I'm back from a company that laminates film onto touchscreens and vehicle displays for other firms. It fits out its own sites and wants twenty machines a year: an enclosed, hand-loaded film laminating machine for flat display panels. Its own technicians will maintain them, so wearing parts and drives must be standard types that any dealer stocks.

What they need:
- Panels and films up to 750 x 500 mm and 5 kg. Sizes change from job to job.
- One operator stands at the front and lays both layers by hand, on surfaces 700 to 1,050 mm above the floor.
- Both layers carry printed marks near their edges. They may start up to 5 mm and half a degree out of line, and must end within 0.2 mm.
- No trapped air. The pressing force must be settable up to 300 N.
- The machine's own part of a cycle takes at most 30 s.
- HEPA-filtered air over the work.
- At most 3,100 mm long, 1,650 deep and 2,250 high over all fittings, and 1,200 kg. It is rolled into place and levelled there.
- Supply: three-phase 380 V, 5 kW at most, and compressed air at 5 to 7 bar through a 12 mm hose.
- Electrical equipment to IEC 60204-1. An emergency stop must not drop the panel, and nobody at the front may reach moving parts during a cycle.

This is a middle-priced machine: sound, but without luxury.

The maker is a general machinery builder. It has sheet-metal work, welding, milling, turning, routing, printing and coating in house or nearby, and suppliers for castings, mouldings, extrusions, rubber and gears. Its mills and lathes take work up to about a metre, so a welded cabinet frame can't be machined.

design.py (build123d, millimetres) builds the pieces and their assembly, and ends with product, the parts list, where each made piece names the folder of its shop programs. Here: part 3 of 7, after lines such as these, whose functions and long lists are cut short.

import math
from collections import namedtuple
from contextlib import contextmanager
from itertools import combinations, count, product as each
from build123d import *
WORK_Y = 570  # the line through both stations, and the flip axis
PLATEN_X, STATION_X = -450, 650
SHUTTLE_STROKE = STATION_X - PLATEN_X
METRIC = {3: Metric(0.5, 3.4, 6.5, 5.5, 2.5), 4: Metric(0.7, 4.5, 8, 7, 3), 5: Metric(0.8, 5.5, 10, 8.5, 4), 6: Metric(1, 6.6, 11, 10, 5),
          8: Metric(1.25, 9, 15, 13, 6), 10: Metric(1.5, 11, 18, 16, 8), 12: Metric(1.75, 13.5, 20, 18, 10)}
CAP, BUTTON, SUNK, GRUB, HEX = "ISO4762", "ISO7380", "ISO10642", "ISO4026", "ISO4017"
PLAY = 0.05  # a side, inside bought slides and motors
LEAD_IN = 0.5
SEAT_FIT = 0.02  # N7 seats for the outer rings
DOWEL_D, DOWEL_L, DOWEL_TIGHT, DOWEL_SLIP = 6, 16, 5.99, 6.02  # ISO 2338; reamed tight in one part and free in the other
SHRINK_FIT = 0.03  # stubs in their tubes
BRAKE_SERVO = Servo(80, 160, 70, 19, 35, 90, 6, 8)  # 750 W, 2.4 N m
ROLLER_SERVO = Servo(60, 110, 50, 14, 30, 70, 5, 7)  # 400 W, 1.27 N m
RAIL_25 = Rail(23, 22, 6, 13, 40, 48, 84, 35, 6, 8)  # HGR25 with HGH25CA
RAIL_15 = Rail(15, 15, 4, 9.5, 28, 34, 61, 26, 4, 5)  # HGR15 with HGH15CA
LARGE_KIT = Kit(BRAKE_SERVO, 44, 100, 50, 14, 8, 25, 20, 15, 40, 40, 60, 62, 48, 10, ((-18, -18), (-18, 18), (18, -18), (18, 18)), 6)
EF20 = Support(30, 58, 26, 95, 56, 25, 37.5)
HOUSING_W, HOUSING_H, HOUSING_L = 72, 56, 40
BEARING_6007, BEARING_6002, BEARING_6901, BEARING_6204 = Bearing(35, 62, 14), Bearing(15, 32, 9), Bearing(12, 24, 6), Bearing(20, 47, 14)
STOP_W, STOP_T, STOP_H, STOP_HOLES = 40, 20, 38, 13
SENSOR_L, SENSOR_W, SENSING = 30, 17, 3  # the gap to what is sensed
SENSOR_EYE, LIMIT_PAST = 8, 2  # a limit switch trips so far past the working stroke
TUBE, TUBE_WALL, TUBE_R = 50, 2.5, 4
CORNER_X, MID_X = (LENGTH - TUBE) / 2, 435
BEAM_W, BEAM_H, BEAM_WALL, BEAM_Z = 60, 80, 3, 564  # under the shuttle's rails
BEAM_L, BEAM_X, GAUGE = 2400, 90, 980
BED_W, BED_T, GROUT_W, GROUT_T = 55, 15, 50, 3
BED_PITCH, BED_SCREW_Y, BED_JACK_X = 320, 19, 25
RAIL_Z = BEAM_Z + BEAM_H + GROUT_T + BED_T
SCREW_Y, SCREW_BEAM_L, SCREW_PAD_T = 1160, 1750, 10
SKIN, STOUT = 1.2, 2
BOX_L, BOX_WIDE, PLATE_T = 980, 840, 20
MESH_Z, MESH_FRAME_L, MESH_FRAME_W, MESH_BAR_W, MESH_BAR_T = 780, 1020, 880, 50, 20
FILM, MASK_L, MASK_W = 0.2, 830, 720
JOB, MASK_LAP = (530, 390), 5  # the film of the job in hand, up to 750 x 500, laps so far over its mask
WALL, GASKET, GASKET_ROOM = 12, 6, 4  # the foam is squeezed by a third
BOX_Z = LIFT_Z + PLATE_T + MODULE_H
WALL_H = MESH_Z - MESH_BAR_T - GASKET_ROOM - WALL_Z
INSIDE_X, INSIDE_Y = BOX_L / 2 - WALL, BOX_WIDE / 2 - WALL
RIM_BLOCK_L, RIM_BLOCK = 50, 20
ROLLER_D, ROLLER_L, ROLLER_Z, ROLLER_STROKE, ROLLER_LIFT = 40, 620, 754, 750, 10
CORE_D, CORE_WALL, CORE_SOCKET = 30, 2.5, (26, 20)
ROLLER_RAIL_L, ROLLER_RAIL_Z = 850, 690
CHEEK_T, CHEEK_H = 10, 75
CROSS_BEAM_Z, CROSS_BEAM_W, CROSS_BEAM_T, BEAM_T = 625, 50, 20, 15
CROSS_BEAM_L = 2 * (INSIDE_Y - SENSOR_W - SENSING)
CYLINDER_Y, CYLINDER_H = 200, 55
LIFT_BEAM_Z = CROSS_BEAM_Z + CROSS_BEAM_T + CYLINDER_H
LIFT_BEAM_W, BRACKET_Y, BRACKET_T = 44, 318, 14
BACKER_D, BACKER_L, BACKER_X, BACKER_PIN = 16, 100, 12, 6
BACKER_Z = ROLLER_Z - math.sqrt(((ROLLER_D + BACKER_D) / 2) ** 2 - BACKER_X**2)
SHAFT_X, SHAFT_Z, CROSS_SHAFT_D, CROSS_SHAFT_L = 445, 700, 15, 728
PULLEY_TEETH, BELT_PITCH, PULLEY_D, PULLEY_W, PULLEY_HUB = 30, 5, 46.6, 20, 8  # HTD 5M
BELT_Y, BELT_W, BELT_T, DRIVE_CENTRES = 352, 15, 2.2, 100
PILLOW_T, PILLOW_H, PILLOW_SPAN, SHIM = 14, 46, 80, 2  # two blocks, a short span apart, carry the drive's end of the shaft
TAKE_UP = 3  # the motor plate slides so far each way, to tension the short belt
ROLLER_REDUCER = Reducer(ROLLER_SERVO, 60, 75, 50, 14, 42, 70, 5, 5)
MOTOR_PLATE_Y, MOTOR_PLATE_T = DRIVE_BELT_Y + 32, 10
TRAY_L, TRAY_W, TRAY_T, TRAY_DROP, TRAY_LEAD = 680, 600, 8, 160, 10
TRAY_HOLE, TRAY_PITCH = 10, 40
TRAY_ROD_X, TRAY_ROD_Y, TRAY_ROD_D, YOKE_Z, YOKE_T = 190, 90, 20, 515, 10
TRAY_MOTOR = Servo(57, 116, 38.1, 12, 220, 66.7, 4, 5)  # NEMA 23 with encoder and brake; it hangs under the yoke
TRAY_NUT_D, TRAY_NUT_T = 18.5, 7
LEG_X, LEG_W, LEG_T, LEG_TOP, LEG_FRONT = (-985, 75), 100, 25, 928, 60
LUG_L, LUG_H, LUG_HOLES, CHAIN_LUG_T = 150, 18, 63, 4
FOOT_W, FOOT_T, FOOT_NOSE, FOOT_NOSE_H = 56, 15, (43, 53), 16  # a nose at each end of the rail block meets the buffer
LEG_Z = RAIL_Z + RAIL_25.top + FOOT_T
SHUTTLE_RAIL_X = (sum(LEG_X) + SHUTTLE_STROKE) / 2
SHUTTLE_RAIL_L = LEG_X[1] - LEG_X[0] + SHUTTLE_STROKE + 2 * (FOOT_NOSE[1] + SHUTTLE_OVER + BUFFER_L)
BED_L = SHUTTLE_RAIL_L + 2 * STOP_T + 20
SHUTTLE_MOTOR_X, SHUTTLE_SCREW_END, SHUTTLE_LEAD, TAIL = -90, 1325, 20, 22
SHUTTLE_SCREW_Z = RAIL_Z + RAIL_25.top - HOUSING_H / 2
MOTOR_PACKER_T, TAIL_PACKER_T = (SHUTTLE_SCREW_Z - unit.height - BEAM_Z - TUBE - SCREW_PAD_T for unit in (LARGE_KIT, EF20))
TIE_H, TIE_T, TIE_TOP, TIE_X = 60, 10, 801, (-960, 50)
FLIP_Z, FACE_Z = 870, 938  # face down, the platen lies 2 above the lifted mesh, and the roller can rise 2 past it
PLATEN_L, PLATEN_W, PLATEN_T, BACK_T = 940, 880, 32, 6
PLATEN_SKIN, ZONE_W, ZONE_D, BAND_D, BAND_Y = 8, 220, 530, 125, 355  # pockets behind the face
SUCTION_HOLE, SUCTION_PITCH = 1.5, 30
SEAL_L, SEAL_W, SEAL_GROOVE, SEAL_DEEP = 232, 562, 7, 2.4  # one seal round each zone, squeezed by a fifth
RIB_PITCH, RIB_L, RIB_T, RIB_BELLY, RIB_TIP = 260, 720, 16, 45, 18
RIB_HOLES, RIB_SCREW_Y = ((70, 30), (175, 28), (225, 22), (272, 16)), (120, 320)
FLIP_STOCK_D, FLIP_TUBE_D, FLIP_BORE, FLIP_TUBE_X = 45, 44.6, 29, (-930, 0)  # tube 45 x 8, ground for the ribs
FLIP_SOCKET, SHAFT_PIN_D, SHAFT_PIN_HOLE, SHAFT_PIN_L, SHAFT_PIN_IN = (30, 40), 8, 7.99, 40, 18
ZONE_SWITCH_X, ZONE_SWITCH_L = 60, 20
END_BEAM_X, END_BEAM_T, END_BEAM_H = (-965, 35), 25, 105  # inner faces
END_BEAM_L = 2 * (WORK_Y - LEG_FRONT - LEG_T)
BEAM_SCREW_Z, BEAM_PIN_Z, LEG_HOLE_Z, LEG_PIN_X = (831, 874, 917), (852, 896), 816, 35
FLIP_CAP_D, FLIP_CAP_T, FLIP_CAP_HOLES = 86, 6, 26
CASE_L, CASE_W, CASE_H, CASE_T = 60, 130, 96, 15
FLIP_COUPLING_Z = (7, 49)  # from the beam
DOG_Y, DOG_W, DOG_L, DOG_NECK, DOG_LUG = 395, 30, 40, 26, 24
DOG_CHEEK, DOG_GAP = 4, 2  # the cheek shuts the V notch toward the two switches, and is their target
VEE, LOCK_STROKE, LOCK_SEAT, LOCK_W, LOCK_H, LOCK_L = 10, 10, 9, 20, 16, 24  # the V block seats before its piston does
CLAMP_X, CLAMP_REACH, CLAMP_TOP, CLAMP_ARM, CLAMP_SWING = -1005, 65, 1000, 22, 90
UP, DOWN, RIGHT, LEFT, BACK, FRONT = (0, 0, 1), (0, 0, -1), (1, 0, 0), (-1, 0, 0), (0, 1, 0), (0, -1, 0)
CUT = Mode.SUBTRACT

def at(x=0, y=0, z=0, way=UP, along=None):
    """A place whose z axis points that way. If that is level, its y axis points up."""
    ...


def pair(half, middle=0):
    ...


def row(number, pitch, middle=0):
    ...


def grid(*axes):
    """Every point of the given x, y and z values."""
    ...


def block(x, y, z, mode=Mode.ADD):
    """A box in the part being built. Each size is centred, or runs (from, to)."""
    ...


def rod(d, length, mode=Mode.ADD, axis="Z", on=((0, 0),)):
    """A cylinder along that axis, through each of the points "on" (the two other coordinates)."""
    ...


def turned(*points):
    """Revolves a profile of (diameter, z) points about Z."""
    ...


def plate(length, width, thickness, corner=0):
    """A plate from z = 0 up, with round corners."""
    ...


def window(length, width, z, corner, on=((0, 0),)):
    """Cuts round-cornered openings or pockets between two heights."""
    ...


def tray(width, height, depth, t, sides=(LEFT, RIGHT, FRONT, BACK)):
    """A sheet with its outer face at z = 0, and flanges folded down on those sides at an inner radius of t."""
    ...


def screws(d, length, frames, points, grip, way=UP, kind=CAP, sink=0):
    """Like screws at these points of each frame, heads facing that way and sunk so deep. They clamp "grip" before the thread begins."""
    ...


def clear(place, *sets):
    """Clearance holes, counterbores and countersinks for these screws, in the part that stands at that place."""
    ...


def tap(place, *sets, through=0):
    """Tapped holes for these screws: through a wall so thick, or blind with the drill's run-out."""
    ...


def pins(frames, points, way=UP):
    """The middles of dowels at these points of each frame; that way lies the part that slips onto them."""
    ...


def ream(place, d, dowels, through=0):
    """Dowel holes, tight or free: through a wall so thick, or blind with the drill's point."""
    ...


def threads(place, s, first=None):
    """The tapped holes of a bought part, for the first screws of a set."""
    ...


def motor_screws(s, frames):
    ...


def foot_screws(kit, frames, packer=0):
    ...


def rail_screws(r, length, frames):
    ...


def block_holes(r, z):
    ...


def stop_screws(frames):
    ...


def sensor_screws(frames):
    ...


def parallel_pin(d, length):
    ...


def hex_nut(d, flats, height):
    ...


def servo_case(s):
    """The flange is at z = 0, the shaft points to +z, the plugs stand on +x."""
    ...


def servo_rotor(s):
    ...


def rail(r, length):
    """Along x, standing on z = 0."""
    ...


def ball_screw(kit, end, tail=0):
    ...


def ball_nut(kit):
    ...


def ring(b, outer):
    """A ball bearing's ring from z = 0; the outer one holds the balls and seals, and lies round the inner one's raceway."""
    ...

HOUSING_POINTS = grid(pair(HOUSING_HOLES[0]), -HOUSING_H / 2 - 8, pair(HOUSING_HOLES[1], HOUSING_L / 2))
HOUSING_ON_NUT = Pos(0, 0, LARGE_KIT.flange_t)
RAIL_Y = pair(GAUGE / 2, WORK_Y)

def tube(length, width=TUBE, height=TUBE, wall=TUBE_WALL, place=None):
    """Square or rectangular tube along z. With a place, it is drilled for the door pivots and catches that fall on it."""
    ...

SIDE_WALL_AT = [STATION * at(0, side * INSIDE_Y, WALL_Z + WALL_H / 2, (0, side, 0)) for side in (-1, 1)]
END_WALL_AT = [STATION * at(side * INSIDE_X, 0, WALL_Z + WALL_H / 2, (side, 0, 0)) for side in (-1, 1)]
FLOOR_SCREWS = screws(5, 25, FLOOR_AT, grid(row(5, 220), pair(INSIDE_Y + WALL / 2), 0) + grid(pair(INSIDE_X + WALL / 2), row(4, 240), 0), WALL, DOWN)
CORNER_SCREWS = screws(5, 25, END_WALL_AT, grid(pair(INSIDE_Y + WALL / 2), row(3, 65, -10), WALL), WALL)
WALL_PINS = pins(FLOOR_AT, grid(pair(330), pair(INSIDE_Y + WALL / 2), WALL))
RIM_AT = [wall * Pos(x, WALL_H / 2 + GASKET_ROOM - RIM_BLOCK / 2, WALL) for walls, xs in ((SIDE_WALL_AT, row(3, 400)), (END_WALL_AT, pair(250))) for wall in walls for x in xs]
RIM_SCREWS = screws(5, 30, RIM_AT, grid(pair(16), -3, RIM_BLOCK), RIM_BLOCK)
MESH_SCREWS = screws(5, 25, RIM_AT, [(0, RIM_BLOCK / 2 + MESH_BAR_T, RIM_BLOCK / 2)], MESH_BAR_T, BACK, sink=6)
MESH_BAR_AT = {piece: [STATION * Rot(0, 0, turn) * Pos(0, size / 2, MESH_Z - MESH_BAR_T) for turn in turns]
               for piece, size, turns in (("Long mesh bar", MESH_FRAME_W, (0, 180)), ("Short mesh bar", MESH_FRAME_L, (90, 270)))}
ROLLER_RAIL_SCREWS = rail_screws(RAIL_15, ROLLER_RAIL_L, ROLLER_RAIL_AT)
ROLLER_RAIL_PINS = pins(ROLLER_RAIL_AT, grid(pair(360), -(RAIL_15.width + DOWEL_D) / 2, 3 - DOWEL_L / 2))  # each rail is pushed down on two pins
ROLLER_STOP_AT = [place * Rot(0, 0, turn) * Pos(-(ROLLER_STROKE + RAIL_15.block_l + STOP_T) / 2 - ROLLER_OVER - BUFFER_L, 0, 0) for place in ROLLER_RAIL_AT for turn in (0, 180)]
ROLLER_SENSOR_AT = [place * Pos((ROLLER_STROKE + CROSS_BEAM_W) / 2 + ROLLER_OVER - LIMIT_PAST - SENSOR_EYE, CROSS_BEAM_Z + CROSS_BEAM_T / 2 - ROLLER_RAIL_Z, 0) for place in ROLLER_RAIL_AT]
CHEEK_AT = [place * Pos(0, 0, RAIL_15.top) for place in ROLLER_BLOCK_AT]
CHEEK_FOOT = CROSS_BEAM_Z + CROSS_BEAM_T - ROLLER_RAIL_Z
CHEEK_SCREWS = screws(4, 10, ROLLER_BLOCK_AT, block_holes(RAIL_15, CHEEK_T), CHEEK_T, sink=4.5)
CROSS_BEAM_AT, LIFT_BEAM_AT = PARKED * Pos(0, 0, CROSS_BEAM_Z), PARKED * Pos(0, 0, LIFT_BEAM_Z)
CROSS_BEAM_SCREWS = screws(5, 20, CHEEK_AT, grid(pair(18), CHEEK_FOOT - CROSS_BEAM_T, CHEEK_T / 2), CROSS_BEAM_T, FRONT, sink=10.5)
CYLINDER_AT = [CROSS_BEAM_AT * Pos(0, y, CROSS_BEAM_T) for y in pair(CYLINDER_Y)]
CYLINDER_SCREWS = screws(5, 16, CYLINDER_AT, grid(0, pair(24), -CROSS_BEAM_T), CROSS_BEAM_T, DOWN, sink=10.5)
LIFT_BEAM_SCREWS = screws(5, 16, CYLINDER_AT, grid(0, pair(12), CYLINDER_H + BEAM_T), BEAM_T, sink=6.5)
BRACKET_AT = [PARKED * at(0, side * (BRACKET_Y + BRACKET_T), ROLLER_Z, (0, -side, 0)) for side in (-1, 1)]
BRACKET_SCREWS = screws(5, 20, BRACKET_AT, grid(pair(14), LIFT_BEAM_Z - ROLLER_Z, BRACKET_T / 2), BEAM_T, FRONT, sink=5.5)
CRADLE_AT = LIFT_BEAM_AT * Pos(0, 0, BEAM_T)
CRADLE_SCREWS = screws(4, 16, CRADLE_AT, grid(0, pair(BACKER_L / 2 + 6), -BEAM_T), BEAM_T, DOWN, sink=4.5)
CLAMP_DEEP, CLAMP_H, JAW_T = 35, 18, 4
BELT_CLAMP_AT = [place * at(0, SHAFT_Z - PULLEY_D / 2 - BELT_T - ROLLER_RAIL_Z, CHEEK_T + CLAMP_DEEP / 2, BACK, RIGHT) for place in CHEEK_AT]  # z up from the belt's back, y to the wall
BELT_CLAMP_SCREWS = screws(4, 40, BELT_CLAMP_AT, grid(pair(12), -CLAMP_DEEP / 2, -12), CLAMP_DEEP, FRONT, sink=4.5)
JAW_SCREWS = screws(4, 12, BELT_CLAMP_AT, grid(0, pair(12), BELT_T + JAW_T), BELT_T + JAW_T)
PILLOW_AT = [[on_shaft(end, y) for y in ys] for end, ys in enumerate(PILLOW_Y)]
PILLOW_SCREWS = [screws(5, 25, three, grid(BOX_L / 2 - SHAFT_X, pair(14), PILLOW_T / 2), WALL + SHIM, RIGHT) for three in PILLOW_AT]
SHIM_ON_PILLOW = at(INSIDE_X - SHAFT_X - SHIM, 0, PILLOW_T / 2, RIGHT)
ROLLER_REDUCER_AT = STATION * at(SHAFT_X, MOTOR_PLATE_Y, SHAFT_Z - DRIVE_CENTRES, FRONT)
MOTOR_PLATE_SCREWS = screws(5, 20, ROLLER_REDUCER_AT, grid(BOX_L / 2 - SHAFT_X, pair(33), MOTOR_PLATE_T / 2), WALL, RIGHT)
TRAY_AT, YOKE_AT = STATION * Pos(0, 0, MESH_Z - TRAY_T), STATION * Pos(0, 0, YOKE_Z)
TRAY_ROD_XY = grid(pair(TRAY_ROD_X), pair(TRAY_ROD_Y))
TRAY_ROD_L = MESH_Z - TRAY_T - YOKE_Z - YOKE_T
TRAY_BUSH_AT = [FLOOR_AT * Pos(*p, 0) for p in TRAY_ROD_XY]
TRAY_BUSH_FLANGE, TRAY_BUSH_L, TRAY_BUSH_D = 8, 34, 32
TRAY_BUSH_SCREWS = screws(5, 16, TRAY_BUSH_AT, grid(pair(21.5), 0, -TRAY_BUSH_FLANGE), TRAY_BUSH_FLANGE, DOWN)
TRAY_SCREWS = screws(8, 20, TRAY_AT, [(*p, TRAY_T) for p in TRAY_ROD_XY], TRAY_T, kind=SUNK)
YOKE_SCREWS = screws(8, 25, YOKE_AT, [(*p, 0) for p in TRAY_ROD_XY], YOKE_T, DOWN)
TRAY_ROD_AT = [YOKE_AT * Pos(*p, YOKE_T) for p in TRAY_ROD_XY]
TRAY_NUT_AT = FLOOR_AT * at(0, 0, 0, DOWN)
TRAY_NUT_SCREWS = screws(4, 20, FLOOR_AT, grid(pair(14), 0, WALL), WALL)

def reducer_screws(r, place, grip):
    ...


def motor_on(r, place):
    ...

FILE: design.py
def make_box_side_wall():
    with BuildPart() as wall:
        plate(2 * INSIDE_X, WALL_H, WALL)
        tap(SIDE_WALL_AT[0], FLOOR_SCREWS, CORNER_SCREWS)
        ream(SIDE_WALL_AT[0], DOWEL_SLIP, WALL_PINS)
        ream(SIDE_WALL_AT[0], DOWEL_TIGHT, ROLLER_RAIL_PINS, through=WALL)
        tap(SIDE_WALL_AT[0], RIM_SCREWS, ROLLER_RAIL_SCREWS, stop_screws(ROLLER_STOP_AT), sensor_screws(ROLLER_SENSOR_AT), through=WALL)
    return wall.part


def end_wall(end):
    with BuildPart() as wall:
        plate(BOX_WIDE, WALL_H, WALL)
        tap(END_WALL_AT[end], FLOOR_SCREWS)
        tap(END_WALL_AT[end], RIM_SCREWS, through=WALL)
        clear(END_WALL_AT[end], CORNER_SCREWS, PILLOW_SCREWS[end])
        if end:
            slot = METRIC[MOTOR_PLATE_SCREWS.d].clearance
            window(slot, slot + 2 * TAKE_UP, (0, WALL), 2.7, [tuple((END_WALL_AT[end].inverse() * seat).position)[:2] for seat in MOTOR_PLATE_SCREWS.seats])
    return wall.part


def make_box_idler_wall():
    return end_wall(0)


def make_box_drive_wall():
    return end_wall(1)


def make_rim_block():
    with BuildPart() as lug:
        plate(RIM_BLOCK_L, RIM_BLOCK, RIM_BLOCK)
        clear(RIM_AT[0], RIM_SCREWS)
        tap(RIM_AT[0], MESH_SCREWS, through=RIM_BLOCK)
    return lug.part


def make_rim_gasket():
    with BuildPart() as gasket:
        plate(BOX_L - 1, BOX_WIDE - 1, GASKET, 2)
        window(2 * INSIDE_X, 2 * INSIDE_Y, (0, GASKET), 2)
    return gasket.part


def mesh_bar(piece, length):
    """Mitred at both ends; its outer edge lies along x."""
    with BuildPart() as bar:
        with BuildSketch():
            Polygon((-length / 2, 0), (MESH_BAR_W - length / 2, -MESH_BAR_W), (length / 2 - MESH_BAR_W, -MESH_BAR_W), (length / 2, 0), align=None)
        extrude(amount=MESH_BAR_T)
        clear(MESH_BAR_AT[piece][0], MESH_SCREWS)
    return bar.part


def make_long_mesh_bar():
    return mesh_bar("Long mesh bar", MESH_FRAME_L)


def make_short_mesh_bar():
    return mesh_bar("Short mesh bar", MESH_FRAME_W)


def make_mesh():
    with BuildPart() as mesh:
        plate(BOX_L, BOX_WIDE, FILM)
    return mesh.part


def make_mesh_mask():  # a change part, cut for each size of film, so that film and mask together leave no mesh open
    with BuildPart() as mask:
        plate(MASK_L, MASK_W, FILM, 3)
        window(*(size - 2 * MASK_LAP for size in JOB), (0, FILM), 3)
    return mask.part


def make_mesh_border():  # shuts the mesh round the mask, so that the suction acts on the film
    with BuildPart() as border:
        plate(BOX_L + 6, BOX_WIDE + 6, FILM, 3)
        window(MASK_L + 0.4, MASK_W + 0.4, (0, FILM), 3)
    return border.part


# ---------------------------------------------------------------- Lower station: roller
def make_roller_rail():
    return rail(RAIL_15, ROLLER_RAIL_L)


def make_carriage_cheek():
    with BuildPart() as cheek:
        block(RAIL_15.block_l, (CHEEK_FOOT, CHEEK_FOOT + CHEEK_H), (0, CHEEK_T))
        chamfer(cheek.edges().filter_by(Axis.Z).group_by(Axis.Y)[-1], 5)
        clear(CHEEK_AT[0], CHEEK_SCREWS)
        tap(CHEEK_AT[0], CROSS_BEAM_SCREWS)
        tap(CHEEK_AT[0], BELT_CLAMP_SCREWS, through=CHEEK_T)
    return cheek.part


def make_cross_beam():
    with BuildPart() as beam:
        plate(CROSS_BEAM_W, CROSS_BEAM_L, CROSS_BEAM_T)
        clear(CROSS_BEAM_AT, CROSS_BEAM_SCREWS, CYLINDER_SCREWS)
    return beam.part


def make_roller_cylinder():
    with BuildPart() as body:
        plate(40, 64, CYLINDER_H - 10, 4)
        rod(25 + PLAY, (14, 20 + ROLLER_LIFT), CUT)
        rod(12 + PLAY, (14, CYLINDER_H), CUT)
        rod(6 + PLAY, (18, CYLINDER_H), CUT, on=grid(0, pair(24)))
        tap(CYLINDER_AT[0], CYLINDER_SCREWS)
    return body.part


def make_roller_cylinder_table():
    with BuildPart() as table:
        block(38, 62, (CYLINDER_H - 9, CYLINDER_H))
        rod(25, (14, 20))
        rod(12, (20, CYLINDER_H))
        rod(6, (19, CYLINDER_H), on=grid(0, pair(24)))
        tap(CYLINDER_AT[0], LIFT_BEAM_SCREWS, through=9)
    return table.part


def make_roller_beam():
    with BuildPart() as beam:
        plate(45, 2 * (BRACKET_Y + BRACKET_T), BEAM_T)
        clear(LIFT_BEAM_AT, LIFT_BEAM_SCREWS, BRACKET_SCREWS, CRADLE_SCREWS)
    return beam.part


def bearing_seat(b, top):
    """A seat with a lead-in, sunk from that height, and a bore that leaves a shoulder for the outer ring."""
    with BuildSketch(Plane.XZ) as seat:
        r = (b.outside - SEAT_FIT) / 2
        Polygon((0, top), (r + LEAD_IN, top), (r, top - LEAD_IN), (r, top - b.width), (0.88 * r // 0.5 / 2, top - b.width), (0.88 * r // 0.5 / 2, 0), (0, 0), align=None)
    revolve(seat.sketch, Axis.Z, mode=CUT)


def make_roller_bracket():
    foot = LIFT_BEAM_Z + BEAM_T - ROLLER_Z
    with BuildPart() as bracket:
        block(LIFT_BEAM_W, (foot, 15), (0, BRACKET_T))
        chamfer(bracket.edges().filter_by(Axis.Z).group_by(Axis.Y)[-1], 14)
        bearing_seat(BEARING_6901, BRACKET_T)
        tap(BRACKET_AT[0], BRACKET_SCREWS)
    return bracket.part


def make_bearing_6901_outer():
    return ring(BEARING_6901, True)


def make_bearing_6901_inner():
    return ring(BEARING_6901, False)


def socketed_tube(d, bore, length, socket):
    """A tube along z, with a bored socket for a stub in each end."""
    seat, deep = socket[0], socket[1] + 1
    end = [(d, length / 2 - LEAD_IN), (d - 2 * LEAD_IN, length / 2), (seat + 2 * LEAD_IN, length / 2), (seat, length / 2 - LEAD_IN), (seat, length / 2 - deep), (bore, length / 2 - deep)]
    turned(*end, *((size, -z) for size, z in end[::-1]))


def make_roller_core():
    with BuildPart() as core:
        socketed_tube(CORE_D, CORE_D - 2 * CORE_WALL, ROLLER_L, CORE_SOCKET)
    return core.part


def make_roller_stub():
    spigot, deep, shoulder, b = CORE_SOCKET[0] + SHRINK_FIT, CORE_SOCKET[1], BRACKET_Y - ROLLER_L / 2, BEARING_6901
    with BuildPart() as stub:
        turned((0, -deep), (spigot - 2, -deep), (spigot, 1 - deep), (spigot, 0), (CORE_D - 0.5, 0), (CORE_D - 0.5, 3), (15, 3), (15, shoulder), (b.bore + 0.01, shoulder),
               (b.bore + 0.01, shoulder + b.width + 1), (b.bore - 1, shoulder + b.width + 1.5), (0, shoulder + b.width + 1.5))
    return stub.part


def make_roller_cover():
    with BuildPart() as sleeve:
        rod(ROLLER_D, ROLLER_L)
        rod(CORE_D + 0.1, ROLLER_L, CUT)
    return sleeve.part


CRADLE_L = BACKER_L + 24


def make_backer_cradle():
    height = ROLLER_Z - ROLLER_D / 2 - 0.5 - LIFT_BEAM_Z - BEAM_T
    with BuildPart() as cradle:
        plate(LIFT_BEAM_W, CRADLE_L, height)
        block(LIFT_BEAM_W, BACKER_L + 1, (3, height), CUT)
        rod(BACKER_PIN, CRADLE_L, CUT, "Y", grid(pair(BACKER_X), BACKER_Z - LIFT_BEAM_Z - BEAM_T))
        tap(CRADLE_AT, CRADLE_SCREWS)
    return cradle.part


def make_backer():
    with BuildPart() as backer:
        rod(BACKER_D, BACKER_L)
        rod(BACKER_PIN + PLAY, BACKER_L, CUT)
    return backer.part


def make_backer_pin():
    return parallel_pin(BACKER_PIN, 120)


def make_belt_clamp():
    with BuildPart() as clamp:
        block(40, CLAMP_DEEP, (-CLAMP_H, 0))
        clear(BELT_CLAMP_AT[0], BELT_CLAMP_SCREWS)
        tap(BELT_CLAMP_AT[0], JAW_SCREWS)
    return clamp.part


def make_belt_jaw():
    with BuildPart() as jaw:
        block(40, CLAMP_DEEP - 2, (0, BELT_T + JAW_T))
        block(40, BELT_W + 2, (0, BELT_T), CUT)
        clear(BELT_CLAMP_AT[0], JAW_SCREWS)
    return jaw.part


def make_pillow_block():
    with BuildPart() as pillow:
        block((-PILLOW_H / 2, INSIDE_X - SHAFT_X - SHIM), PILLOW_H, (0, PILLOW_T))
        chamfer(pillow.edges().filter_by(Axis.Z).group_by(Axis.X)[0], 10)
        bearing_seat(BEARING_6002, PILLOW_T)
        tap(PILLOW_AT[0][0], PILLOW_SCREWS[0])
    return pillow.part


def make_belt_shim():  # the screws draw each block onto a pack of shims, which sets its belt's tension; drawn as one leaf
    with BuildPart() as shim:
        plate(PILLOW_H, PILLOW_T, SHIM, 1)
        clear(PILLOW_AT[0][0] * SHIM_ON_PILLOW, PILLOW_SCREWS[0])
    return shim.part


def make_bearing_6002_outer():
    return ring(BEARING_6002, True)


def make_bearing_6002_inner():
    return ring(BEARING_6002, False)


def make_cross_shaft():
    with BuildPart() as shaft:
        rod(CROSS_SHAFT_D, CROSS_SHAFT_L)
        chamfer(shaft.edges().filter_by(GeomType.CIRCLE), 1)
    return shaft.part


def pulley(bore):
    with BuildPart() as wheel:
        rod(PULLEY_D, BELT_W + 2)
        with PolarLocations(PULLEY_D / 2 - 0.5, PULLEY_TEETH):
            rod(3.2, BELT_W + 2, CUT)
        for side in (-1, 1):
            rod(54, (side * (BELT_W / 2 + 1), side * PULLEY_W / 2))
        rod(20, (-PULLEY_W / 2 - PULLEY_HUB, -PULLEY_W / 2))
        rod(bore, 4 * PULLEY_W, CUT)
    return wheel.part


def make_pulley():
    return pulley(CROSS_SHAFT_D)


def make_drive_pulley():
    return pulley(ROLLER_REDUCER.shaft)


def belt(centres):
    with BuildPart() as loop:
        with BuildSketch():
            SlotCenterToCenter(centres, PULLEY_D + 2 * BELT_T)
            SlotCenterToCenter(centres, PULLEY_D, mode=CUT)
        extrude(amount=BELT_W / 2, both=True)
    return loop.part


def make_roller_belt():
    return belt(2 * SHAFT_X)


def make_drive_belt():
    return belt(DRIVE_CENTRES)


def reducer_case(r):
    """The output flange is at z = 0."""
    with BuildPart() as case:
        rod(r.flange - 2, (-r.length, 0))
        block(r.flange, r.flange, (-16, 0))
        block(r.servo.flange, r.servo.flange, (-r.length, 22 - r.length))
        rod(r.pilot, (0, 3))
        rod(r.servo.pilot + PLAY, (-r.length, 4 - r.length), CUT)
        rod(r.shaft + 6 + 2 * PLAY, (-r.length, 3), CUT)
        rod(0.7 * r.flange + 2 * PLAY, (r.servo.nose - r.length - PLAY, -12 + PLAY), CUT)
        tap(Location(), reducer_screws(r, Location(), {5: MOTOR_PLATE_T, 6: 15}[r.screw]), motor_screws(r.servo, motor_on(r, Location())))
    return case.part


def reducer_threads(r, grip):
    return threads(Location(), reducer_screws(r, Location(), grip)) + threads(Location(), motor_screws(r.servo, motor_on(r, Location())))


def reducer_input(r):
    """The clamping hub and sun gear."""
    tip = r.servo.nose - r.length
    with BuildPart() as hub:
        turned((r.servo.shaft, 8 - r.length), (r.shaft + 6, 8 - r.length), (r.shaft + 6, tip), (0.7 * r.flange, tip), (0.7 * r.flange, tip + 8), (0, tip + 8), (0, tip + 1), (r.servo.shaft, tip + 1))
    return hub.part


def reducer_output(r):
    """The planet carrier and its shaft."""
    start = r.servo.nose - r.length + 8 + PLAY
    with BuildPart() as carrier:
        turned((0, start), (0.7 * r.flange, start), (0.7 * r.flange, -12), (r.shaft + 6, -12), (r.shaft + 6, 4), (r.shaft, 4), (r.shaft, r.nose - 1), (r.shaft - 2, r.nose), (0, r.nose))
    return carrier.part


def make_roller_reducer():
    return reducer_case(ROLLER_REDUCER)


def make_roller_reducer_input():
    return reducer_input(ROLLER_REDUCER)


def make_roller_reducer_output():
    return reducer_output(ROLLER_REDUCER)


def make_roller_servo():
    return servo_case(ROLLER_SERVO)


def make_roller_servo_rotor():
    return servo_rotor(ROLLER_SERVO)


def make_motor_plate():
    with BuildPart() as mount:
        block((-32, INSIDE_X - SHAFT_X), 80, (0, MOTOR_PLATE_T))
        chamfer(mount.edges().filter_by(Axis.Z).group_by(Axis.X)[0], 5)
        rod(ROLLER_REDUCER.pilot + PLAY, (0, MOTOR_PLATE_T), CUT)
        clear(Location(), reducer_screws(ROLLER_REDUCER, Location(), MOTOR_PLATE_T))
        tap(ROLLER_REDUCER_AT, MOTOR_PLATE_SCREWS)
    return mount.part


# ---------------------------------------------------------------- Lower station: tray
def make_tray():
    holes = [p for p in grid(row(16, TRAY_PITCH), row(14, TRAY_PITCH)) if min(math.dist(p, q) for q in TRAY_ROD_XY) > 25]
    with BuildPart() as table:
        plate(TRAY_L, TRAY_W, TRAY_T, 10)
        rod(TRAY_HOLE + 0.5, (0, TRAY_T), CUT, on=holes)
        clear(TRAY_AT, TRAY_SCREWS)
    return table.part


def make_tray_rod():  # the same shafting as the guide posts
    with BuildPart() as guide:
        rod(TRAY_ROD_D, (0, TRAY_ROD_L))
        chamfer(guide.edges().filter_by(GeomType.CIRCLE), 1)
        tap(TRAY_ROD_AT[0], TRAY_SCREWS, YOKE_SCREWS)
    return guide.part

def make_tray_bushing():
    with BuildPart() as bushing:
        rod(54, (-TRAY_BUSH_FLANGE, 0))
        block(54, 38, (-TRAY_BUSH_FLANGE, 0), Mode.INTERSECT)
        rod(TRAY_BUSH_D - 0.02, (0, TRAY_BUSH_L))
        rod(TRAY_ROD_D + PLAY, (-TRAY_BUSH_FLANGE, TRAY_BUSH_L), CUT)
        clear(TRAY_BUSH_AT[0], TRAY_BUSH_SCREWS)
    return bushing.part


LOW_STOP_L = MESH_Z - TRAY_T - TRAY_DROP - BOX_Z - TRAY_BUSH_L
HIGH_STOP_L = BOX_Z - TRAY_BUSH_FLANGE - YOKE_Z - YOKE_T


def stop_sleeve(length):
    with BuildPart() as sleeve:
        turned((TRAY_ROD_D - 0.1, 0), (28, 0), (28, length), (TRAY_ROD_D - 0.1, length))
    return sleeve.part


def make_long_stop_sleeve():
    return stop_sleeve(LOW_STOP_L)


def make_short_stop_sleeve():
    return stop_sleeve(HIGH_STOP_L)


def make_yoke():
    with BuildPart() as yoke:
        block(2 * TRAY_ROD_X, 70, (0, YOKE_T))
        for x in pair(TRAY_ROD_X):
            block(pair(20, x), 2 * TRAY_ROD_Y + 32, (0, YOKE_T))
        fillet(yoke.edges().filter_by(Axis.Z), 10)
        rod(TRAY_MOTOR.pilot + 0.5, (0, YOKE_T), CUT)  # the motor finds its place from the nut
        clear(YOKE_AT, YOKE_SCREWS)
        tap(YOKE_AT, motor_screws(TRAY_MOTOR, YOKE_AT), through=YOKE_T)
    return yoke.part


def make_tray_motor():
    return servo_case(TRAY_MOTOR)


def make_tray_screw():
    return servo_rotor(TRAY_MOTOR)


def make_tray_nut():
    with BuildPart() as nut:
        bore = TRAY_MOTOR.shaft + 2 * PLAY
        turned((bore, -16), (TRAY_NUT_D, -16), (TRAY_NUT_D, 0), (36, 0), (36, TRAY_NUT_T), (bore, TRAY_NUT_T))
        tap(TRAY_NUT_AT, TRAY_NUT_SCREWS, through=TRAY_NUT_T)
    return nut.part


# ---------------------------------------------------------------- Shuttle and flip: places and screws
SHUTTLE_RAIL_AT = [Pos(SHUTTLE_RAIL_X, y, RAIL_Z) for y in RAIL_Y]
RAIL_BEAM_AT = [at(BEAM_X, y, BEAM_Z + BEAM_H / 2, RIGHT) for y in RAIL_Y]
BED_AT, GROUT_AT = ([place * Pos(0, 0, -z) for place in SHUTTLE_RAIL_AT] for z in (BED_T, BED_T + GROUT_T))
BED_SCREWS = [screws(6, 30, place, grid(row(8, BED_PITCH), pair(BED_SCREW_Y), 0), BED_T + GROUT_T, kind=SUNK) for place in SHUTTLE_RAIL_AT]
BED_JACKS = [screws(6, 16, place, grid(row(8, BED_PITCH, BED_JACK_X), pair(BED_SCREW_Y), 16), 16 - BED_T - GROUT_T, kind=GRUB) for place in GROUT_AT]
SHUTTLE_RAIL_SCREWS = rail_screws(RAIL_25, SHUTTLE_RAIL_L, SHUTTLE_RAIL_AT)
SHUTTLE_STOP_AT = [place * Rot(0, 0, turn) * Pos(-(SHUTTLE_RAIL_L + STOP_T) / 2, 0, 0) for place in SHUTTLE_RAIL_AT for turn in (0, 180)]
SHUTTLE_BLOCK_AT = [at(x, y, RAIL_Z, along=way) for y, way in zip(RAIL_Y, (RIGHT, LEFT)) for x in LEG_X]  # y points to the platen
FOOT_AT = [place * Pos(0, 0, RAIL_25.top) for place in SHUTTLE_BLOCK_AT]
FOOT_SCREWS = screws(6, 16, SHUTTLE_BLOCK_AT, block_holes(RAIL_25, FOOT_T), FOOT_T, sink=6.5)
LEG_AT = [place * at(0, LEG_FRONT + LEG_T - RAIL_Y[0], FOOT_T, FRONT) for place in FOOT_AT]  # z points outward from the inner face
LEG_SCREWS = screws(8, 30, LEG_AT, grid(pair(LUG_HOLES), LUG_H, LEG_T / 2), LUG_H, BACK)
LEG_PINS = [pins(place, grid(pair(LEG_PIN_X), 0, LEG_T / 2), FRONT) for place in LEG_AT]
SHUTTLE_KIT_AT = at(SHUTTLE_MOTOR_X, SCREW_Y, SHUTTLE_SCREW_Z, RIGHT)
SHUTTLE_NUT_AT = at(LEG_X[1] - HOUSING_L / 2 - LARGE_KIT.flange_t, SCREW_Y, SHUTTLE_SCREW_Z, RIGHT)
SHUTTLE_HOUSING_AT = SHUTTLE_NUT_AT * HOUSING_ON_NUT * Rot(0, 0, 180)
SHUTTLE_HOUSING_SCREWS = screws(6, 20, SHUTTLE_HOUSING_AT * Pos(0, 8 - FOOT_T, 0), HOUSING_POINTS, FOOT_T, FRONT, sink=7)
TAIL_AT = SHUTTLE_KIT_AT * Pos(0, 0, SHUTTLE_SCREW_END)
TAIL_Z = 1 + EF20.length / 2
TAIL_SCREWS = screws(10, 55, TAIL_AT, grid(pair(EF20.ears), EF20.foot - EF20.height, TAIL_Z), EF20.foot + TAIL_PACKER_T, BACK)
SHUTTLE_KIT_SCREWS = foot_screws(LARGE_KIT, SHUTTLE_KIT_AT, MOTOR_PACKER_T)
MOTOR_PAD_AT, TAIL_PAD_AT = (Pos(SHUTTLE_MOTOR_X + x, SCREW_Y, BEAM_Z + TUBE) for x in (LARGE_KIT.length / 2, SHUTTLE_SCREW_END + TAIL_Z))
MOTOR_PACKER_AT, TAIL_PACKER_AT = (pad * Pos(0, 0, SCREW_PAD_T) for pad in (MOTOR_PAD_AT, TAIL_PAD_AT))
SWITCH_PAD_T = SHUTTLE_SCREW_Z - HOUSING_H / 2 - SENSING - SENSOR_W - BEAM_Z - TUBE
SHUTTLE_EYES = (-HOUSING_L / 2 - LIMIT_PAST - 4, HOUSING_L / 2 + 10, SHUTTLE_STROKE + HOUSING_L / 2 + LIMIT_PAST + 4)  # limit, home and limit; they see the nut's housing
SHUTTLE_SENSOR_AT = [Pos(LEG_X[1] + x - SENSOR_EYE, SCREW_Y, BEAM_Z + TUBE + SWITCH_PAD_T) for x in SHUTTLE_EYES]
TIE_AT = [at(sum(TIE_X) / 2, WORK_Y + side * END_BEAM_L / 2, TIE_TOP - TIE_H / 2, (0, -side, 0)) for side in (-1, 1)]
TIE_SCREWS = screws(5, 30, TIE_AT, grid(pair((TIE_X[1] - TIE_X[0]) / 2 - 14), (-4, 19), -LEG_T), LEG_T, DOWN, sink=5)
END_BEAM_AT = [at(x, WORK_Y, FLIP_Z, way) for x, way in zip(END_BEAM_X, (LEFT, RIGHT))]  # z points away from the platen
END_BEAM_SCREWS = [screws(8, 35, END_BEAM_AT, grid(side * (END_BEAM_L / 2 + LEG_T), tuple(z - FLIP_Z for z in BEAM_SCREW_Z), END_BEAM_T / 2), LEG_T, (side, 0, 0), sink=9) for side in (-1, 1)]
END_BEAM_PINS = [[pin for side in (-1, 1) for pin in pins(place, grid(side * END_BEAM_L / 2, tuple(z - FLIP_Z for z in BEAM_PIN_Z), END_BEAM_T / 2), (side, 0, 0))] for place in END_BEAM_AT]
FLIP_CAP_AT = [place * Pos(0, 0, END_BEAM_T) for place in END_BEAM_AT]
FLIP_CAP_SCREWS = screws(4, 16, FLIP_CAP_AT, grid(pair(FLIP_CAP_HOLES), pair(FLIP_CAP_HOLES), FLIP_CAP_T), FLIP_CAP_T, kind=SUNK)
CASE_CHEEK_AT = [FLIP_CAP_AT[0] * Pos(x, 0, 0) for x in pair((CASE_W - CASE_T) / 2)]
CASE_END_AT = FLIP_CAP_AT[0] * Pos(0, 0, CASE_L)
CASE_SCREWS = screws(8, 90, CASE_CHEEK_AT, grid(0, pair(30), CASE_L + CASE_T), CASE_L + CASE_T)
# These holes are reamed to size while a mandrel holds the bearing's seat and the reducer's seat in line.
CASE_PINS = [pins(place, [(0, 0, 0)], DOWN) + pins(place, [(0, 0, CASE_L)]) for place in CASE_CHEEK_AT]
CASE_LID_AT = FLIP_CAP_AT[0] * at(0, CASE_H / 2, (CASE_L + CASE_T) / 2, BACK, RIGHT)
CASE_LID_SCREWS = screws(4, 8, CASE_CHEEK_AT, grid(0, CASE_H / 2 + STOUT, pair(20, CASE_L / 2)), STOUT, BACK, BUTTON)
FLIP_REDUCER_AT = CASE_END_AT * at(0, 0, CASE_T, DOWN)
AXIS_AT = Pos(PLATEN_X, WORK_Y, FLIP_Z)
FLIP_TUBE_AT = at(sum(FLIP_TUBE_X) / 2, WORK_Y, FLIP_Z, RIGHT)
STUB_AT = [at(x, WORK_Y, FLIP_Z, way) for x, way in zip(FLIP_TUBE_X, (LEFT, RIGHT))]
SHAFT_PIN_AT = at(FLIP_TUBE_X[0] + SHAFT_PIN_IN, WORK_Y, FLIP_Z, FRONT)
PLATEN_AT = Pos(PLATEN_X, WORK_Y, FACE_Z - PLATEN_T)
BACK_PLATE_AT = PLATEN_AT * Pos(0, 0, -BACK_T)
RIB_TOP = FACE_Z - PLATEN_T - BACK_T - FLIP_Z
RIB_AT = [AXIS_AT * at(x - RIB_T / 2, 0, 0, RIGHT) for x in row(4, RIB_PITCH)]
RIB_SCREWS = screws(6, 35, RIB_AT, grid(tuple(side * y for side in (-1, 1) for y in RIB_SCREW_Y), -RIB_BELLY, RIB_T / 2), RIB_BELLY + RIB_TOP + BACK_T, FRONT, sink=RIB_BELLY + RIB_TOP - 14)
RIB_KEY_SCREWS = screws(8, 25, RIB_AT, [(0, -RIB_BELLY, RIB_T / 2)], RIB_BELLY - FLIP_TUBE_D / 2, FRONT, sink=8)
BACK_PLATE_SCREWS = screws(5, 16, BACK_PLATE_AT, grid(pair(PLATEN_L / 2 - 25), row(4, 260), 0) + grid(row(3, RIB_PITCH), pair(PLATEN_W / 2 - 11), 0), BACK_T, DOWN, SUNK)
ZONE_X = row(3, RIB_PITCH)
PLATEN_PORT_AT = [BACK_PLATE_AT * at(x - 90, -200, 0, DOWN) for x in ZONE_X]
ZONE_SWITCH_AT = [BACK_PLATE_AT * at(x + ZONE_SWITCH_X, RIB_HOLES[0][0], 0, DOWN) for x in ZONE_X]
SHAFT_PORT_AT = [AXIS_AT * at(ZONE_X[2] + 100, 0, -FLIP_TUBE_D / 2, DOWN, LEFT), *(AXIS_AT * at(x + 70, -FLIP_TUBE_D / 2, 0, FRONT, LEFT) for x in ZONE_X[1:])]
DOG_AT = AXIS_AT * at(-PLATEN_L / 2, DOG_W / 2 - DOG_Y, 0, FRONT)  # x to the platen, y up
DOG_SCREWS = screws(5, 35, DOG_AT, grid(-DOG_NECK, FACE_Z - FLIP_Z - PLATEN_T / 2, pair(7.5, DOG_W / 2)), DOG_NECK, LEFT, sink=6)
REST_L, REST_H, REST_T = 50, 30, 15
REST_AT = [at(END_BEAM_X[0], y, FLIP_Z - (DOG_LUG + REST_H) / 2, RIGHT) for y in pair(DOG_Y, WORK_Y)]
REST_SCREWS = screws(6, 20, REST_AT, grid(pair(15), -3, REST_T), REST_T, sink=7)
REST_PINS = pins(REST_AT, [(0, -3, 0)])
FLIP_SENSOR_AT = [END_BEAM_AT[0] * at(side * (DOG_Y - DOG_W / 2 - DOG_GAP - SENSOR_L / 2), 0, 0, DOWN, (side, 0, 0)) for side in (-1, 1)]
LOCK_AT = FLIP_CAP_AT[0] * Pos(-DOG_Y, 0, 0)
LOCK_SCREWS = screws(4, 45, LOCK_AT, grid(pair(14), pair(14), 36), 36)
CLAMP_AT = Pos(CLAMP_X, WORK_Y - DOG_Y, LEG_TOP)
CLAMP_HALF = END_BEAM_X[0] - END_BEAM_T - CLAMP_X
CLAMP_SCREWS = screws(5, 40, CLAMP_AT, grid(-CLAMP_HALF, pair(14), -22), 2 * CLAMP_HALF, LEFT)
ARM_SCREW = screws(6, 35, CLAMP_AT, [(0, 0, CLAMP_TOP - LEG_TOP)], CLAMP_ARM)
ARM_SET_SCREW = screws(4, 4, CLAMP_AT, [(0, 10, 26)], 0, BACK, GRUB)
CHAIN_LUG_AT = LEG_AT[2] * Pos(0, 150, LEG_T)
CHAIN_LUG_SCREWS = screws(5, 12, CHAIN_LUG_AT, grid(pair(30), -25, CHAIN_LUG_T), CHAIN_LUG_T)


# ---------------------------------------------------------------- Shuttle
def make_rail_pad():
    with BuildPart() as pad:
        plate(BED_L, BED_W, BED_T)
        clear(BED_AT[0], BED_SCREWS[0])
        tap(BED_AT[0], SHUTTLE_RAIL_SCREWS, stop_screws(SHUTTLE_STOP_AT), BED_JACKS[0], through=BED_T)
    return pad.part


def make_rail_grout():
    with BuildPart() as grout:
        plate(BED_L, GROUT_W, GROUT_T)
        clear(GROUT_AT[0], BED_SCREWS[0], BED_JACKS[0]._replace(grip=BED_JACKS[0].length))
    return grout.part


SCREW_BEAM_AT = at(SCREW_BEAM_L / 2 - MID_X - TUBE / 2, SCREW_Y, BEAM_Z + TUBE / 2, RIGHT)


def make_screw_beam():
    return tube(SCREW_BEAM_L)


def make_switch_pad():
    with BuildPart() as pad:
        plate(SENSOR_L + 4, SENSOR_W + 4, SWITCH_PAD_T, 3)
        tap(Pos(0, 0, -SWITCH_PAD_T), sensor_screws(Location()), through=SWITCH_PAD_T)
    return pad.part


def make_motor_pad():
    with BuildPart() as pad:
        plate(LARGE_KIT.length + 10, 130, SCREW_PAD_T, 3)
        tap(MOTOR_PAD_AT, SHUTTLE_KIT_SCREWS, through=SCREW_PAD_T)
    return pad.part


def make_tail_pad():
    with BuildPart() as pad:
        plate(40, 130, SCREW_PAD_T, 3)
        tap(TAIL_PAD_AT, TAIL_SCREWS, through=SCREW_PAD_T)
    return pad.part


def packer(length, thickness, place, s):
    """Faced to the measured gap when the screw has been set parallel to the rails; drawn at its usual thickness."""
    with BuildPart() as piece:
        plate(length, 124, thickness, 3)
        clear(place, s)
    return piece.part


def make_motor_packer():
    return packer(LARGE_KIT.length, MOTOR_PACKER_T, MOTOR_PACKER_AT, SHUTTLE_KIT_SCREWS)


def make_tail_packer():
    return packer(EF20.length + 4, TAIL_PACKER_T, TAIL_PACKER_AT, TAIL_SCREWS)


def make_shuttle_rail():
    return rail(RAIL_25, SHUTTLE_RAIL_L)


def make_shuttle_screw():
    return ball_screw(LARGE_KIT, SHUTTLE_SCREW_END, TAIL)


def make_shuttle_nut():
    return ball_nut(LARGE_KIT)


def make_shuttle_servo():
    return servo_case(BRAKE_SERVO)


def make_shuttle_servo_rotor():
    return servo_rotor(BRAKE_SERVO)


def make_tail_support():
    along = pair(EF20.length / 2, TAIL_Z)
    with BuildPart() as support:
        block(EF20.body, (-EF20.height, EF20.top - EF20.height), along)
        block(EF20.width, (-EF20.height, EF20.foot - EF20.height), along)
        rod(BEARING_6204.outside, along, CUT)
        clear(TAIL_AT, TAIL_SCREWS)
    return support.part


def make_tail_bearing_outer():
    return ring(BEARING_6204, True)


def make_tail_bearing_inner():
    return ring(BEARING_6204, False)


def leg_foot(k, reach=0):
    with BuildPart() as foot:
        block(LUG_L, FOOT_W, (0, FOOT_T))
        if reach:
            block(60, (-reach, 0), (0, FOOT_T))
        fillet(foot.edges().filter_by(Axis.Z), 6)
        for end in (-1, 1):
            block(tuple(end * x for x in FOOT_NOSE), FOOT_W, (-FOOT_NOSE_H, 0))
        ream(FOOT_AT[k], DOWEL_SLIP, LEG_PINS[k], through=FOOT_T)
        clear(FOOT_AT[k], FOOT_SCREWS, SHUTTLE_HOUSING_SCREWS)
        tap(FOOT_AT[k], LEG_SCREWS, through=FOOT_T)
    return foot.part


def make_leg_foot():
    return leg_foot(0)


def make_drive_foot():
    return leg_foot(3, SCREW_Y - RAIL_Y[1] + HOUSING_W / 2 + 4)


def leg(k):
    with BuildPart() as upright:
        block(LEG_W, (0, LEG_TOP - LEG_Z), (0, LEG_T))
        block(LUG_L, (0, LUG_H), (0, LEG_T))
        fillet(upright.edges().filter_by(Axis.Z).group_by(Axis.Y)[1].sort_by(Axis.X)[1:3], 5.2)
        chamfer(upright.edges().filter_by(Axis.Z).group_by(Axis.Y)[-1], 2)
        clear(LEG_AT[k], LEG_SCREWS, TIE_SCREWS, *END_BEAM_SCREWS)
        tap(LEG_AT[k], CHAIN_LUG_SCREWS)
        ream(LEG_AT[k], DOWEL_TIGHT, LEG_PINS[k])
        ream(LEG_AT[k], DOWEL_SLIP, END_BEAM_PINS[k % 2])
        if k < 2:  # a spare tapped hole under the beam's screws
            rod(5, (0, LEG_T), CUT, on=[(END_BEAM_X[k] + (k - 0.5) * END_BEAM_T - LEG_X[k], LEG_HOLE_Z - LEG_Z)])
        if k == 3:  # the suction hose passes here
            rod(26, (0, LEG_T), CUT, on=[(-28, FLIP_Z - LEG_Z)])
    return upright.part


def make_front_left_leg():
    return leg(0)


def make_front_right_leg():
    return leg(1)


def make_rear_left_leg():
    return leg(2)


def make_rear_right_leg():
    return leg(3)


def make_tie_bar():
    with BuildPart() as tie:
        plate(TIE_X[1] - TIE_X[0], TIE_H, TIE_T)
        tap(TIE_AT[0], TIE_SCREWS, through=TIE_T)
    return tie.part


def make_chain_lug():  # takes the drag chain's moving end
    with BuildPart() as lug:
        tray(90, 80, 190, CHAIN_LUG_T, (BACK,))
        clear(CHAIN_LUG_AT * at(0, 0, 0, DOWN, LEFT), CHAIN_LUG_SCREWS)
    return lug.part


# ---------------------------------------------------------------- Flip
def end_beam(k):
    top = LEG_TOP - FLIP_Z
    with BuildPart() as beam:
        block(END_BEAM_L, (top - END_BEAM_H, top), (0, END_BEAM_T))
        bearing_seat(BEARING_6007, END_BEAM_T)  # routed, as the beam is too long for the boring machine, and shut by a cap
        tap(END_BEAM_AT[k], *END_BEAM_SCREWS, FLIP_CAP_SCREWS)
        ream(END_BEAM_AT[k], DOWEL_TIGHT, END_BEAM_PINS[k] + REST_PINS)
        if k == 0:
            ream(END_BEAM_AT[k], DOWEL_SLIP, [two[0] for two in CASE_PINS], through=END_BEAM_T)
            window(LOCK_W + 14, LOCK_H + 0.1, (0, END_BEAM_T), 5.5, [(-DOG_Y, 0)])  # guides the V block
            tap(END_BEAM_AT[k], CASE_SCREWS, through=END_BEAM_T)
            tap(END_BEAM_AT[k], REST_SCREWS, LOCK_SCREWS, CLAMP_SCREWS, sensor_screws(FLIP_SENSOR_AT))
    return beam.part


def make_drive_beam():
    return end_beam(0)


def make_suction_beam():
    return end_beam(1)


def make_bearing_6007_outer():
    return ring(BEARING_6007, True)


def make_bearing_6007_inner():
    return ring(BEARING_6007, False)


def make_bearing_cap():
    with BuildPart() as cap:
        turned((54, 0), (FLIP_CAP_D, 0), (FLIP_CAP_D, FLIP_CAP_T - LEAD_IN), (FLIP_CAP_D - 1, FLIP_CAP_T), (54, FLIP_CAP_T))
        clear(FLIP_CAP_AT[0], FLIP_CAP_SCREWS)
    return cap.part


SEAL_SIZE, UNION_L = (25, 40, 7), 36


def make_union_cap():
    with BuildPart() as cap:
        turned((54, 0), (FLIP_CAP_D, 0), (FLIP_CAP_D, FLIP_CAP_T), (56, FLIP_CAP_T), (56, UNION_L - 2), (52, UNION_L), (24, UNION_L), (24, 18), (30, 18), (30, 9), (SEAL_SIZE[1], 9), (SEAL_SIZE[1], 1.5), (54, 1.5))
        clear(FLIP_CAP_AT[1], FLIP_CAP_SCREWS)
    return cap.part


def make_lip_seal():
    d, outside, width = SEAL_SIZE
    with BuildPart() as seal:
        turned((d + 3, 0), (outside + 0.2, 0), (outside + 0.2, width), (outside - 4, width), (outside - 4, 2), (d + 5, 2), (d + 3, 5), (d - 0.4, 5), (d - 0.4, 4))
    return seal.part


def elbow(d, bore, neck, rise, barb, barb_d):
    """A fitting with its thread to -z and its hose barb to +x."""
    with BuildPart() as fitting:
        rod(d, (-neck, 0))
        with BuildSketch():
            RegularPolygon(0.62 * d, 6, major_radius=False)
        extrude(amount=0.35 * d)
        rod(0.9 * d, (0, rise))
        with Locations((0, 0, rise)):
            Sphere(0.55 * d)
        rod(barb_d, (0, barb), axis="X", on=[(0, rise)])
        rod(bore, (-neck, rise + bore / 4), CUT)
        rod(bore - 1, (0, barb), CUT, "X", [(0, rise)])
    return fitting.part


UNION_RISE = 32


def make_suction_elbow():
    return elbow(24, 15, 14, UNION_RISE, 50, 19)


def make_hose_elbow():
    return elbow(12, 8, 6, 14, 22, 12)


def make_zone_switch():
    with BuildPart() as switch:
        add(hex_nut(3, 10, 5))
        rod(10, (5, ZONE_SWITCH_L))
        rod(5, (-BACK_T, 0))
        rod(3, (-BACK_T, 0), CUT)
    return switch.part


def pin_hole(place):
    with Locations(place.inverse() * SHAFT_PIN_AT):
        rod(SHAFT_PIN_HOLE, FLIP_STOCK_D, CUT)


def make_shaft_pin():
    return parallel_pin(SHAFT_PIN_D, SHAFT_PIN_L)


def make_flip_tube():  # with its stubs it is too long for the lathe, so they are shrunk into bored sockets
    with BuildPart() as shaft:
        socketed_tube(FLIP_TUBE_D, FLIP_BORE, FLIP_TUBE_X[1] - FLIP_TUBE_X[0], FLIP_SOCKET)
        tap(FLIP_TUBE_AT, RIB_KEY_SCREWS._replace(grip=RIB_KEY_SCREWS.grip - 1), screws(12, 6, SHAFT_PORT_AT, [(0, 0, 0)], 0), through=(FLIP_TUBE_D - FLIP_BORE) / 2 + 3)
        pin_hole(FLIP_TUBE_AT)
    return shaft.part


def flip_stub(k, end_d, end_l, bore=0):
    """z = 0 is the tube's end."""
    b, spigot, deep = BEARING_6007, FLIP_SOCKET[0] + SHRINK_FIT, FLIP_SOCKET[1]
    seat = abs(END_BEAM_X[k] - FLIP_TUBE_X[k]) + END_BEAM_T - b.width
    face = seat + b.width
    with BuildPart() as stub:
        turned((bore, -deep), (spigot - 2, -deep), (spigot, 1 - deep), (spigot, 0), (42, 0), (42, seat), (b.bore + 0.01, seat), (b.bore + 0.01, face - LEAD_IN), (b.bore - 1, face),
               (end_d, face), (end_d, face + end_l - 1.5), (end_d - 1.5, face + end_l), (bore, face + end_l))
        pin_hole(STUB_AT[k])
    return stub.part


def make_drive_stub():
    return flip_stub(0, 25, sum(FLIP_COUPLING_Z) / 2 - 1)


def make_suction_stub():
    return flip_stub(1, SEAL_SIZE[0], 14, 16)


def make_rib():
    depth = lambda y: RIB_TIP + (RIB_TOP + RIB_BELLY - RIB_TIP) * min(1, (RIB_L / 2 - y) / (RIB_L / 2 - 40))
    with BuildPart() as rib:
        with BuildSketch():
            Polygon((-RIB_L / 2, RIB_TOP), (-RIB_L / 2, RIB_TOP - RIB_TIP), (-40, -RIB_BELLY), (40, -RIB_BELLY), (RIB_L / 2, RIB_TOP - RIB_TIP), (RIB_L / 2, RIB_TOP), align=None)
        extrude(amount=RIB_T)
        rod(FLIP_TUBE_D + 0.1, (0, RIB_T), CUT)
        chamfer(rib.edges().filter_by(GeomType.CIRCLE).sort_by(Axis.Z)[-1], 2 * LEAD_IN)
        for y, d in RIB_HOLES:
            rod(d + 0.5, (0, RIB_T), CUT, on=grid(pair(y), round(RIB_TOP - depth(y) / 2)))
        clear(RIB_AT[0], RIB_SCREWS, RIB_KEY_SCREWS._replace(grip=RIB_KEY_SCREWS.grip + 2))
    return rib.part


def make_platen():
    with BuildPart() as platen:
        plate(PLATEN_L, PLATEN_W, PLATEN_T, 2)
        with BuildSketch():
            with Locations(*grid(ZONE_X, 0)):
                RectangleRounded(SEAL_L + SEAL_GROOVE, SEAL_W + SEAL_GROOVE, 20 + SEAL_GROOVE / 2)
                RectangleRounded(SEAL_L - SEAL_GROOVE, SEAL_W - SEAL_GROOVE, 20 - SEAL_GROOVE / 2, mode=CUT)
        extrude(amount=SEAL_DEEP, mode=CUT)
        window(ZONE_W, ZONE_D, (0, PLATEN_T - PLATEN_SKIN), 12, grid(ZONE_X, 0))  # three suction zones
        window(ZONE_W, BAND_D, (0, PLATEN_T - PLATEN_SKIN), 12, grid(ZONE_X, pair(BAND_Y)))
        tap(PLATEN_AT, RIB_SCREWS, BACK_PLATE_SCREWS, DOG_SCREWS)
        rod(SUCTION_HOLE, (PLATEN_T - PLATEN_SKIN, PLATEN_T), CUT, on=[p for x in ZONE_X for p in grid(row(8, SUCTION_PITCH, x), row(17, SUCTION_PITCH))])
    return platen.part


def make_platen_seal():
    with BuildPart() as seal:
        plate(SEAL_L + 2, SEAL_W + 2, 3, 21)
        window(SEAL_L - SEAL_GROOVE, SEAL_W - SEAL_GROOVE, (0, 3), 20 - SEAL_GROOVE / 2)  # the outside air holds it to the groove's inner wall
    return seal.part
